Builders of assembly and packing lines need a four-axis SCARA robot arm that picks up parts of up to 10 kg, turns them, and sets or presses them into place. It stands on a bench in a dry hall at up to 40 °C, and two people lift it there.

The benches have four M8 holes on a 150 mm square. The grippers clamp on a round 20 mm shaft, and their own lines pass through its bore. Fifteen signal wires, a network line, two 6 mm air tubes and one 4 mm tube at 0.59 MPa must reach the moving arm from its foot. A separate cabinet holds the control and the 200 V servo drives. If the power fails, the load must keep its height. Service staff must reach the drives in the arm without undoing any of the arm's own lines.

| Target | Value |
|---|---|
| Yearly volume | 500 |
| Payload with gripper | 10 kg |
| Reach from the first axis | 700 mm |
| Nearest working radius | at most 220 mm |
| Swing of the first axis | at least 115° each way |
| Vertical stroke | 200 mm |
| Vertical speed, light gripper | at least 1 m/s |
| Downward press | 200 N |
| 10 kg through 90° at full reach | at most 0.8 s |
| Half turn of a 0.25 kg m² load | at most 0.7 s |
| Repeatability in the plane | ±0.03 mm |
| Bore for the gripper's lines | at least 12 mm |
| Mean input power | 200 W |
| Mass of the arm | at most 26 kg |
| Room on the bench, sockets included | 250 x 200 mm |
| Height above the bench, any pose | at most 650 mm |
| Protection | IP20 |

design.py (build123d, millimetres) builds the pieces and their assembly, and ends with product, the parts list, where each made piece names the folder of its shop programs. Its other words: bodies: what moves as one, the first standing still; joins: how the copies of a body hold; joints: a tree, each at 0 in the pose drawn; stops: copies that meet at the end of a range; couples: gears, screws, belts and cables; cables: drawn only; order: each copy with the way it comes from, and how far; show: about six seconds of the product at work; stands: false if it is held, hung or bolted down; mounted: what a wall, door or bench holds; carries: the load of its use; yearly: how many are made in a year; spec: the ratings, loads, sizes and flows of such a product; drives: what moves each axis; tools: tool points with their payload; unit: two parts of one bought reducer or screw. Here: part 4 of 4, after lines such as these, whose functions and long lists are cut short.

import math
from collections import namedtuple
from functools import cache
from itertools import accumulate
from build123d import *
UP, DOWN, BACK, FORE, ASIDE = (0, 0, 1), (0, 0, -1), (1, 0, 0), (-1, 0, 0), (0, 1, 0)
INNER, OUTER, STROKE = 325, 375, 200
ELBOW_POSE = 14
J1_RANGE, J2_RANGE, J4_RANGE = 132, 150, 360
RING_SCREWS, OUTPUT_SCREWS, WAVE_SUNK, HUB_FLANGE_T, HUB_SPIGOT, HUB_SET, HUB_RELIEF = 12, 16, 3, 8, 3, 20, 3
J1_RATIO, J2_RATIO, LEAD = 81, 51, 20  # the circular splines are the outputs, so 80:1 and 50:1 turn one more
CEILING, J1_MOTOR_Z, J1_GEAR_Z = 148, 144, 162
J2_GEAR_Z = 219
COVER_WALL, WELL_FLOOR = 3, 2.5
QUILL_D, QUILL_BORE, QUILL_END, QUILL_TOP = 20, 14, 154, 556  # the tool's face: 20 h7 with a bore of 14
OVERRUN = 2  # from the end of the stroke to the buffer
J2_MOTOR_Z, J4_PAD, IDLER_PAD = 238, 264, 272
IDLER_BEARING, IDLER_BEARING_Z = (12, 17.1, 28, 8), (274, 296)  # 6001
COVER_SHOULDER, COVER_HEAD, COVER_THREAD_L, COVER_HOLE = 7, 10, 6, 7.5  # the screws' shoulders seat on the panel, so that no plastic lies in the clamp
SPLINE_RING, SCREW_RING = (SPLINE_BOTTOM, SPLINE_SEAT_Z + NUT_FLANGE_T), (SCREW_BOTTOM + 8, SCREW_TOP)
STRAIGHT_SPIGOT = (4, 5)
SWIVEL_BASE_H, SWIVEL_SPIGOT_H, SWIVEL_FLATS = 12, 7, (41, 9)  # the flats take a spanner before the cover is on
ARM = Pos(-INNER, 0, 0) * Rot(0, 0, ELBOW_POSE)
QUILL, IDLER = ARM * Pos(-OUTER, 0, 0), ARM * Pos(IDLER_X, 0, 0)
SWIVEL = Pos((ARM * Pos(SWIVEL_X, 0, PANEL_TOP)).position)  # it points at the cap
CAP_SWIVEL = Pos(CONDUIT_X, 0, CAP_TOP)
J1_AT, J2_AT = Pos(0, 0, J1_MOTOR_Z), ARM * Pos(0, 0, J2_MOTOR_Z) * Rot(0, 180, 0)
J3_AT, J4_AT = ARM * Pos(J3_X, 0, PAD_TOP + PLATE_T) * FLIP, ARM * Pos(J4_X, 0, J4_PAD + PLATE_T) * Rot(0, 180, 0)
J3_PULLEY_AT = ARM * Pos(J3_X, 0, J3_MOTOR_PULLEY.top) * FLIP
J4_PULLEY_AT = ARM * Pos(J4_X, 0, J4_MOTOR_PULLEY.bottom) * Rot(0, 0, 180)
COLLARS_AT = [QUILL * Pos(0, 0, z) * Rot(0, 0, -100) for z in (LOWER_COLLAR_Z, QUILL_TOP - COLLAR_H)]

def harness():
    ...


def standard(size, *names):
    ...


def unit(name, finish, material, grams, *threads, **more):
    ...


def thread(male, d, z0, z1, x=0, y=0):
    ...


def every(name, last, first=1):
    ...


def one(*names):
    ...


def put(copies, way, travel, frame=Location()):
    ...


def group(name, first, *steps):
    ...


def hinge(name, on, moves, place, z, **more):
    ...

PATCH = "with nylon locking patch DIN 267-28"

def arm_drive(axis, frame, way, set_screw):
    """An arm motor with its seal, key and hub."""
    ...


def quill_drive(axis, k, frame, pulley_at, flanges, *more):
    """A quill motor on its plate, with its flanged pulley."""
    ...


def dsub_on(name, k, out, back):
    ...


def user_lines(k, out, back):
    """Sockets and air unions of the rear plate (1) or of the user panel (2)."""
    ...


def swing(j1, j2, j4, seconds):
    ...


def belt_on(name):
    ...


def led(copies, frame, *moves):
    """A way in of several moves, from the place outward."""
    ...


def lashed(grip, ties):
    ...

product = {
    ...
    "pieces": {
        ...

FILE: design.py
        "Cover screw": unit(f"button head shoulder screw M4x{COVER_THREAD_L}, shoulder {COVER_SHOULDER} x {WELL_FLOOR}, {PATCH}", "blackened steel", "steel", 2.2, thread(True, 4, 0, -COVER_THREAD_L)),
        **standard("ISO4026 M4x4", "Pulley set screw"),
        **standard("ISO4026 M4x5", "Hub set screw"),
        **standard("ISO2338 4x12", "Dowel"),
        **standard("ISO4032 M3", "Seat nut", "Jack nut"),
        **standard("STUD M3x20", "Seat stud"),
        **standard("STUD M4x10", "Earth stud"),
        **standard("STANDOFF M3x8", "Standoff"),
        **standard("CLINCH M3", "Lid nut"),
        **standard("CLINCH M4", "Cover nut"),
    },
    "bodies": {
        "base": one("Base"),
        "J1 rotor": one("J1 rotor", "J1 key", "J1 hub", "J1 hub screw", "Hub set screw-1", "J1 wave generator") + every("J1 wave screw", 4),
        "inner link": one("Inner link", "J1 circular spline", "J1 output seal", "J1 stop", "Stop screw-1", "Journal", "Journal seal", "Upper bearing inner ring", "Circlip", "J2 circular spline", "J2 output seal", "Link lid")
        + every("J1 output screw", OUTPUT_SCREWS) + every("J2 output screw", OUTPUT_SCREWS) + every("Journal screw", 6) + every("Link lid screw", 4),
        "outer arm": one("Outer frame", "Cover", "J2 stop", "J2 buffer", "Stop screw-2", "J2 motor", "J2 encoder", "J2 shaft seal", "J2 motor seal", "J2 flexspline", "J2 fixed seal",
                         "J4 motor", "J4 brake", "J4 encoder", "J3 motor", "J3 brake", "J3 encoder",
                         "Idler housing", "Outer spacer", "Spline nut ring", "Screw nut ring", "Nut carrier", "J4 first belt", "J4 second belt", "J3 belt", "User panel", "Brake board", "Lamp", "Lamp dome", "Lamp nut",
                         "Brake button", "Conduit seat", "Arm bracket", "Arm cable grip", "Cable tie-3", "Cable tie-4", "Swivel base", "Signal socket-2", "Network socket-2", "Small air union-2", "Small panel nut-2")
        + [copy for name, last, first in (("J2 motor screw", 4, 1), ("J2 ring screw", RING_SCREWS, 1), ("Motor plate", 2, 1), ("Plate screw", 8, 1), ("Motor screw", 8, 1), ("Idler screw", 4, 1),
                                          ("Keeper screw", 2, 1), ("Idler outer ring", 2, 1), ("Carrier screw", 4, 1), ("Nut ring screw", 12, 1), ("Dowel", 2, 1), ("Pillar", 4, 1), ("Panel screw", 4, 1),
                                          ("Cover nut", 4, 1), ("Cover screw", 4, 1), ("Standoff", 6, 5), ("Board screw", 6, 5), ("Seat stud", 4, 1), ("Seat nut", 4, 1), ("Socket screw", 4, 3), ("Jack post", 4, 3), ("Jack nut", 4, 3), ("Large air union", 4, 3),
                                          ("Large panel nut", 5, 3)) for copy in every(name, last, first)],
        "J2 rotor": one("J2 rotor", "J2 key", "J2 hub", "J2 hub screw", "Hub set screw-2", "J2 wave generator") + every("J2 wave screw", 4),
        "J4 rotor": one("J4 rotor", "Pulley key-1", "J4 motor pulley", "Pulley set screw-1") + every("Small flange", 2),
        "idler": one("Idler shaft", "Pulley key-3", "Idler pinion", "Idler wheel", "Idler nut", "Inner spacer") + every("Small flange", 4, 3) + every("Idler inner ring", 2),
        "spline nut": one("Spline nut", "Spline pulley") + every("Spline pulley screw", 4),
        "J3 rotor": one("J3 rotor", "Pulley key-2", "J3 motor pulley", "Pulley set screw-2") + every("Large flange", 2),
        "screw nut": one("Screw nut", "Screw pulley", "J3 buffer") + every("Screw pulley screw", 4),
        "quill": one("Quill", "Cushion", "Snap ring") + every("Collar", 2) + every("Collar screw", 2),
        "swivel": one("Swivel elbow"),
        "cap swivel": one("Straight socket"),
    },
    # Screws with a short grip, and those beside the cover, are bought with a nylon patch. The others are secured with a removable epoxy, which does PC-ABS no harm; battery lid and boards are screwed dry.
    # At the earth points a spring washer presses the terminal's teeth into the bare metal, under contact grease.
    "joins": [
        *[[copy, "Bottom plate-1", "press"] for copy in every("Standoff", 4)],
        *[[copy, "Rear plate-1", "press"] for copy in one("Earth stud") + every("Lid nut", 2)],
        *[[copy, "User panel-1", "press"] for copy in every("Standoff", 6, 5) + every("Cover nut", 4) + every("Seat stud", 4)],
        *[[copy, "Outer frame-1", "press"] for copy in every("Dowel", 2)],
        *[[copy, "Base-1", "press"] for copy in every("Dowel", 4, 3)],
        *[[copy, "Base-1", "glue"] for copy in every("J1 buffer", 2)], ["J2 buffer-1", "J2 stop-1", "glue"],
        *[[copy, f"{end} {name}-1", "tie"] for end, last in (("Base", 2), ("Arm", 4)) for copy in every("Cable tie", last, last - 1) for name in ("bracket", "cable grip")],
        ["Cell holder-1", "Battery lid-1", "glue"], ["Backup cell-1", "Cell holder-1", "snap"],
        ["J1 shaft seal-1", "J1 motor-1", "press"], ["J2 shaft seal-1", "J2 motor-1", "press"],
        ["Upper bearing inner ring-1", "Journal-1", "press"], ["Circlip-1", "Journal-1", "snap"], ["Snap ring-1", "Quill-1", "snap"],
        *[[copy, "Idler shaft-1", "press"] for copy in every("Idler inner ring", 2)],
        *[[copy, "J4 motor pulley-1", "press"] for copy in every("Small flange", 2)],
        *[[copy, "Idler pinion-1", "press"] for copy in every("Small flange", 4, 3)],
        *[[copy, "J3 motor pulley-1", "press"] for copy in every("Large flange", 2)],
        *[[f"Collar-{k}", "Quill-1", "clamp"] for k in (1, 2)], ["Cushion-1", "Collar-1", "glue"], ["J3 buffer-1", "Screw nut-1", "glue"],
    ],
    "joints": [
        hinge("J1", "base", "inner link", Location(), J1_GEAR_Z + 12, range=[-J1_RANGE, J1_RANGE]),
        hinge("J2", "inner link", "outer arm", ARM, J2_GEAR_Z - 12, range=[-J2_RANGE - ELBOW_POSE, J2_RANGE - ELBOW_POSE]),
        hinge("J4", "outer arm", "spline nut", QUILL, sum(SPLINE_RING) / 2, range=[-J4_RANGE, J4_RANGE]),
        {**hinge("J3", "spline nut", "quill", QUILL, sum(SPLINE_RING) / 2, range=[-STROKE - OVERRUN, 0]), "type": "slide"},
        hinge("J1 motor", "base", "J1 rotor", Location(), J1_MOTOR_Z - 8),
        hinge("J2 motor", "outer arm", "J2 rotor", ARM, J2_MOTOR_Z + 8),
        hinge("screw nut", "outer arm", "screw nut", QUILL, sum(SCREW_RING) / 2),
        hinge("J3 motor", "outer arm", "J3 rotor", J3_AT, -8),
        hinge("idler", "outer arm", "idler", IDLER, IDLER_BEARING_Z[0] + 4),
        hinge("J4 motor", "outer arm", "J4 rotor", J4_AT, -8),
        # The swivels have no stops: the conduit turns them and holds them facing each other, and these ranges are what J1 and J2 ask of them
        hinge("conduit swivel", "outer arm", "swivel", SWIVEL, SWIVEL_BASE_H + 3, range=[-150, 175], holds_by="load"),
        hinge("cap swivel", "base", "cap swivel", CAP_SWIVEL, STRAIGHT_SPIGOT[0] + 2, range=[-130, 130], holds_by="load"),
    ],
    # The buffers of J1 and J2 stand 0.5 and 1 degree beyond their ranges, and hold the drives' peak torque. They are no brakes: the controller slows each axis before its limit.
    # J3 works over 200 mm; its range here takes in the overrun to the lower buffer, but not the 7 mm to the upper one
    "stops": [{"joint": "J3", "at": -STROKE - OVERRUN, "between": ["Collar-2", "J3 buffer-1"]}],
    "couples": [
        {"follows": "J1 motor", "drive": "J1", "ratio": J1_RATIO, "between": ["J1 wave generator-1", "J1 circular spline-1"], "unit": True},
        {"follows": "J2 motor", "drive": "J2", "ratio": -J2_RATIO, "between": ["J2 wave generator-1", "J2 circular spline-1"], "unit": True},
        # The controller also turns the screw nut with J4, so that the quill keeps its height; here it follows J3 alone
        {"follows": "screw nut", "drive": "J3", "ratio": -360 / LEAD, "between": ["Screw nut-1", "Quill-1"], "unit": True},
        {"follows": "J3 motor", "drive": "screw nut", "between": ["J3 motor pulley-1", "Screw pulley-1"], "belt": "J3 belt-1"},
        {"follows": "idler", "drive": "J4", "between": ["Idler pinion-1", "Spline pulley-1"], "belt": "J4 second belt-1"},
        {"follows": "J4 motor", "drive": "idler", "between": ["J4 motor pulley-1", "Idler wheel-1"], "belt": "J4 first belt-1"},
    ],
    # The motors are closed and have no fans. Base and outer arm each lose an estimated 50 W at full duty, through flanges and castings, and run some 15 K over the room.
    "drives": [  # J1 and J2 are rated by their gears, J3 and J4 by their motors; the drives hold J3's peak to what the arm's bearings take, and J4's to its second belt
        {"joint": "J1", "by": ["J1 motor-1", "J1 rotor-1"], "rated": 63, "peak": 137, "speed": 400, "brake": False},
        {"joint": "J2", "by": ["J2 motor-1", "J2 rotor-1"], "rated": 25, "peak": 56, "speed": 750, "brake": False},
        {"joint": "J3", "by": ["J3 motor-1", "J3 rotor-1"], "rated": 250, "peak": 400, "speed": 1150, "brake": True, "with": "J4"},
        {"joint": "J4", "by": ["J4 motor-1", "J4 rotor-1"], "rated": 5.8, "peak": 11, "speed": 2700, "brake": True},
    ],
    "tools": [{"on": "Quill-1", "at": list((QUILL * Pos(0, 0, QUILL_END)).position), "payload_kg": 10}],
    # All rails but the backup come from the cabinet, which fuses them: the motors' through the cable outlet (17 of 19 poles), the low voltages through the encoder socket (20 of 26).
    # Its two-channel stop brakes the axes under power, then takes the torque off the four drives and drops both brakes. Without power, relays short the windings of J1 and J2.
    # 200 V three-phase, one servo drive a motor: J1 4.7 A (14 peak) on 4 x 1 mm2; J2 2.6 A (9 peak), J3 and J4 1.5 A (5.5 peak) on 4 x 0.5 mm2. The fourth core earths the motor and its casting.
    # Earth: from the outlet straight to the base, and from the base's second earth point to the rear plate's stud. Post, cap and user panel reach earth through the bare faces that they are screwed to.
    # 5 V 0.2 A for each encoder, from its drive, in the screened encoder lead with the data pair and the backup pair. The four screens end on the shell of the encoder socket.
    # 3.6 V 0.1 mA from the backup cell through the battery board's fuse, diode and resistors to the four backup pairs, joined in the plug behind that socket. The cell is changed with the cabinet on.
    # 24 V 1 A to the brake board: the brake relay's contact or the release button lifts the J3 and J4 brakes (0.3 A each), and the lamp output (20 mA) lights the lamp. A 33 V clamp lets the brakes close at once.
    # User lines, passive: 15 cores between the D-sub sockets, Cat 5e between the RJ45 sockets, and three air tubes for 0.59 MPa.
    # The harness is made on the bench, through post, cap, conduit, fittings, cover and panel. Each line has a plug or a push-in union at both ends, and the outlet goes in from inside.
    # Conduit and lines keep their length and arch higher as the arm folds; here they follow points on the links
    "cables": harness(),
    "order": [
        {"put": one("Base")},
        put(every("Dowel", 4, 3), UP, 20),
        put("J1 fixed seal", UP, 20),
        put(one("J1 flexspline", "J1 circular spline", "J1 wave generator"), UP, 50),
        put(every("J1 ring screw", RING_SCREWS), UP, 50),
        arm_drive("J1", J1_AT, UP, 1),
        put("J1 motor seal", DOWN, 160),
        put("@J1 drive", DOWN, 200),
        put(every("J1 motor screw", 4), DOWN, 170),
        put(every("J1 wave screw", 4), UP, 30),
        put(every("J1 buffer", 2), UP, 50),
        put("Base bracket", DOWN, 160),
        put(every("Bracket screw", 2), DOWN, 160),
        put("J1 output seal", UP, 20),
        # The bearing is pressed on at the bench, with an anvil under the journal's pilot, so that no force goes through the gear
        group("link", "Inner link", put("Journal seal", UP, 15), put("Journal", UP, 30), put(every("Journal screw", 6), UP, 45),
              put(one("Upper bearing inner ring", "Upper bearing outer ring"), UP, 30), put("Circlip", UP, 15), put("J1 stop", DOWN, 25), put("Stop screw-1", DOWN, 30)),
        put("@link", UP, 50),
        put(every("J1 output screw", OUTPUT_SCREWS), UP, 60),
        put("Post", UP, 95),
        put(every("Post bolt", 3), UP, 120),
        arm_drive("J2", J2_AT, DOWN, 2),
        *quill_drive("J4", 1, J4_AT, J4_PULLEY_AT, every("Small flange", 2)),
        *quill_drive("J3", 2, J3_AT, J3_PULLEY_AT, every("Large flange", 2), belt_on("J3 belt")),
        group("pinion", "Idler pinion", put("Small flange-3", DOWN, 20), put("Small flange-4", UP, 20)),
        group("spindle", "Idler shaft", put(["Idler inner ring-2", "Idler outer ring-2"], DOWN, 75), put(one("Inner spacer", "Outer spacer"), DOWN, 70), put(["Idler inner ring-1", "Idler outer ring-1"], DOWN, 55)),
        group("idler", "Idler housing", put("@spindle", UP, 80), put(every("Keeper screw", 2), UP, 20), put("Pulley key-3", BACK, 30, ARM),
              put("@pinion", DOWN, 45), put("Idler wheel", DOWN, 25), put("Idler nut", DOWN, 15), belt_on("J4 second belt"), belt_on("J4 first belt")),
        group("carrier", "Nut carrier", put(one("Screw nut", "Screw nut ring"), UP, 30), put(every("Nut ring screw", 12, 7), UP, 40), put("Screw pulley", DOWN, 25), put(every("Screw pulley screw", 4), DOWN, 30), put("J3 buffer", UP, 10)),
        group("panel", "User panel", put(every("Cover nut", 4), DOWN, 10), put(every("Standoff", 6, 5) + every("Seat stud", 4), UP, 25), *user_lines(2, UP, DOWN),
              put("Lamp", UP, 30), put("Lamp dome", UP, 15), put("Lamp nut", DOWN, 30), put("Brake button", UP, 30), put("Large panel nut-5", DOWN, 30),
              put("Brake board", DOWN, 30), put(every("Board screw", 6, 5), DOWN, 20), put("Conduit seat", DOWN, 25), put("Arm bracket", DOWN, 25), put(every("Seat nut", 4), DOWN, 35),
              put(one("Swivel base", "Swivel elbow"), UP, 50)),
        group("J2 stop", "J2 stop", put("J2 buffer", DOWN, 20)),
        group("outer arm", "Outer frame",
              put("J2 fixed seal", DOWN, 20), put(one("J2 flexspline", "J2 circular spline", "J2 wave generator"), DOWN, 45), put(every("J2 ring screw", RING_SCREWS), DOWN, 45),
              put("J2 motor seal", UP, 60), put("@J2 drive", UP, 110), put(every("J2 motor screw", 4), UP, 120), put(every("J2 wave screw", 4), DOWN, 25), put("@J2 stop", DOWN, 25), put("Stop screw-2", DOWN, 30),
              put(one("Spline nut", "Spline nut ring"), UP, 95), put(every("Nut ring screw", 6), UP, 60), put("Spline pulley", UP, 45), put(every("Spline pulley screw", 4), UP, 35),
              # Idler, J4 plate and J3 plate, in this order, are pulled by their eyes to the belt's tension while their screws are tightened
              put("@idler", UP, 60), put(every("Idler screw", 4), UP, 50),
              led("@J4 drive", ARM, (-8, 0, 0), (0, 0, 80)), put(every("Plate screw", 4), UP, 120),
              put(every("Dowel", 2), UP, 20), put("@J3 drive", UP, 60), put("@carrier", UP, 30),
              put(every("Carrier screw", 4), UP, 65), put(every("Plate screw", 8, 5), UP, 120),
              put("Quill", UP, 250), put("Cushion-1", DOWN, 50), put("Collar-1", DOWN, 50), put("Collar screw-1", (0, -1, 0), 30, COLLARS_AT[0]),
              put(every("Pillar", 4), UP, 125), put("@panel", UP, 40), put(every("Panel screw", 4), UP, 40)),
        put("J2 output seal", UP, 45),
        put("@outer arm", UP, 60),
        put(every("J2 output screw", OUTPUT_SCREWS), DOWN, 35),
        put("Link lid", DOWN, 15),
        put(every("Link lid screw", 4), DOWN, 15),
        # Post, cover, cap and fittings are threaded on the lines, which no step here draws in
        put("Cap", UP, 25),
        put(every("Cap screw", 4), UP, 45),
        put(one("Straight fitting", "Straight socket"), UP, 25),
        *lashed("Base cable grip", every("Cable tie", 2)),
        *lashed("Arm cable grip", every("Cable tie", 4, 3)),
        led("Cover", ARM, (0, 0, 14), (9, -1, 10), (1, -4, 30), (0, 0, 240)),
        put(every("Cover screw", 4), UP, 45),
        put("Collar-2", UP, 25),
        put("Snap ring", UP, 15),
        put("Collar screw-2", (0, -1, 0), 30, COLLARS_AT[1]),  # tightened with the collar against the ring
        put(every("Earth terminal", 3, 2), DOWN, 160),
        put(every("Earth screw", 2), DOWN, 160),
        group("rear plate", "Rear plate", put("Earth stud", BACK, 15), put(every("Lid nut", 2), FORE, 10), put("Earth terminal-1", FORE, 15), put("Earth nut", FORE, 15),
              put("Cable outlet", FORE, 35), put("Outlet nut", BACK, 30), *dsub_on("Encoder socket", 3, BACK, FORE), *user_lines(1, BACK, FORE)),
        put("@rear plate", BACK, 40),
        put(every("Rear plate screw", 6), BACK, 35),
        group("battery", "Battery lid", put("Cell holder", FORE, 10), put("Backup cell", FORE, 25)),
        put("@battery", BACK, 45),
        put(every("Battery lid screw", 2), BACK, 30),
        group("bottom plate", "Bottom plate", put(every("Standoff", 4), DOWN, 15), put("Battery board", UP, 10), put(every("Board screw", 4), UP, 15)),
        put("@bottom plate", DOWN, 25),
        put(every("Bottom plate screw", 4), DOWN, 15),
    ],
    "show": [
        swing(45, 50, -90, 1.2),
        {"move": {"J3": -140}, "seconds": 0.6},
        {"move": {"J3": 0}, "seconds": 0.6},
        swing(-60, -105, 270, 1.6),
        {"move": {"J3": -140}, "seconds": 0.6},
        {"move": {"J3": 0}, "seconds": 0.6},
        swing(0, 0, 0, 1.2),
    ],
    "stands": False,
    "mounted": ["Base-1"],
    "spec": {"grams": 23000, "volts": 200, "watts": 200, "ip": 20, "mates": [["Base-1", "holes 150"]], "loads": [{"on": "Quill-1", "newtons": 200, "way": [0, 0, 1]}]},
    "carries": [{"on": ["Quill-1"], "newtons": 98}],
}
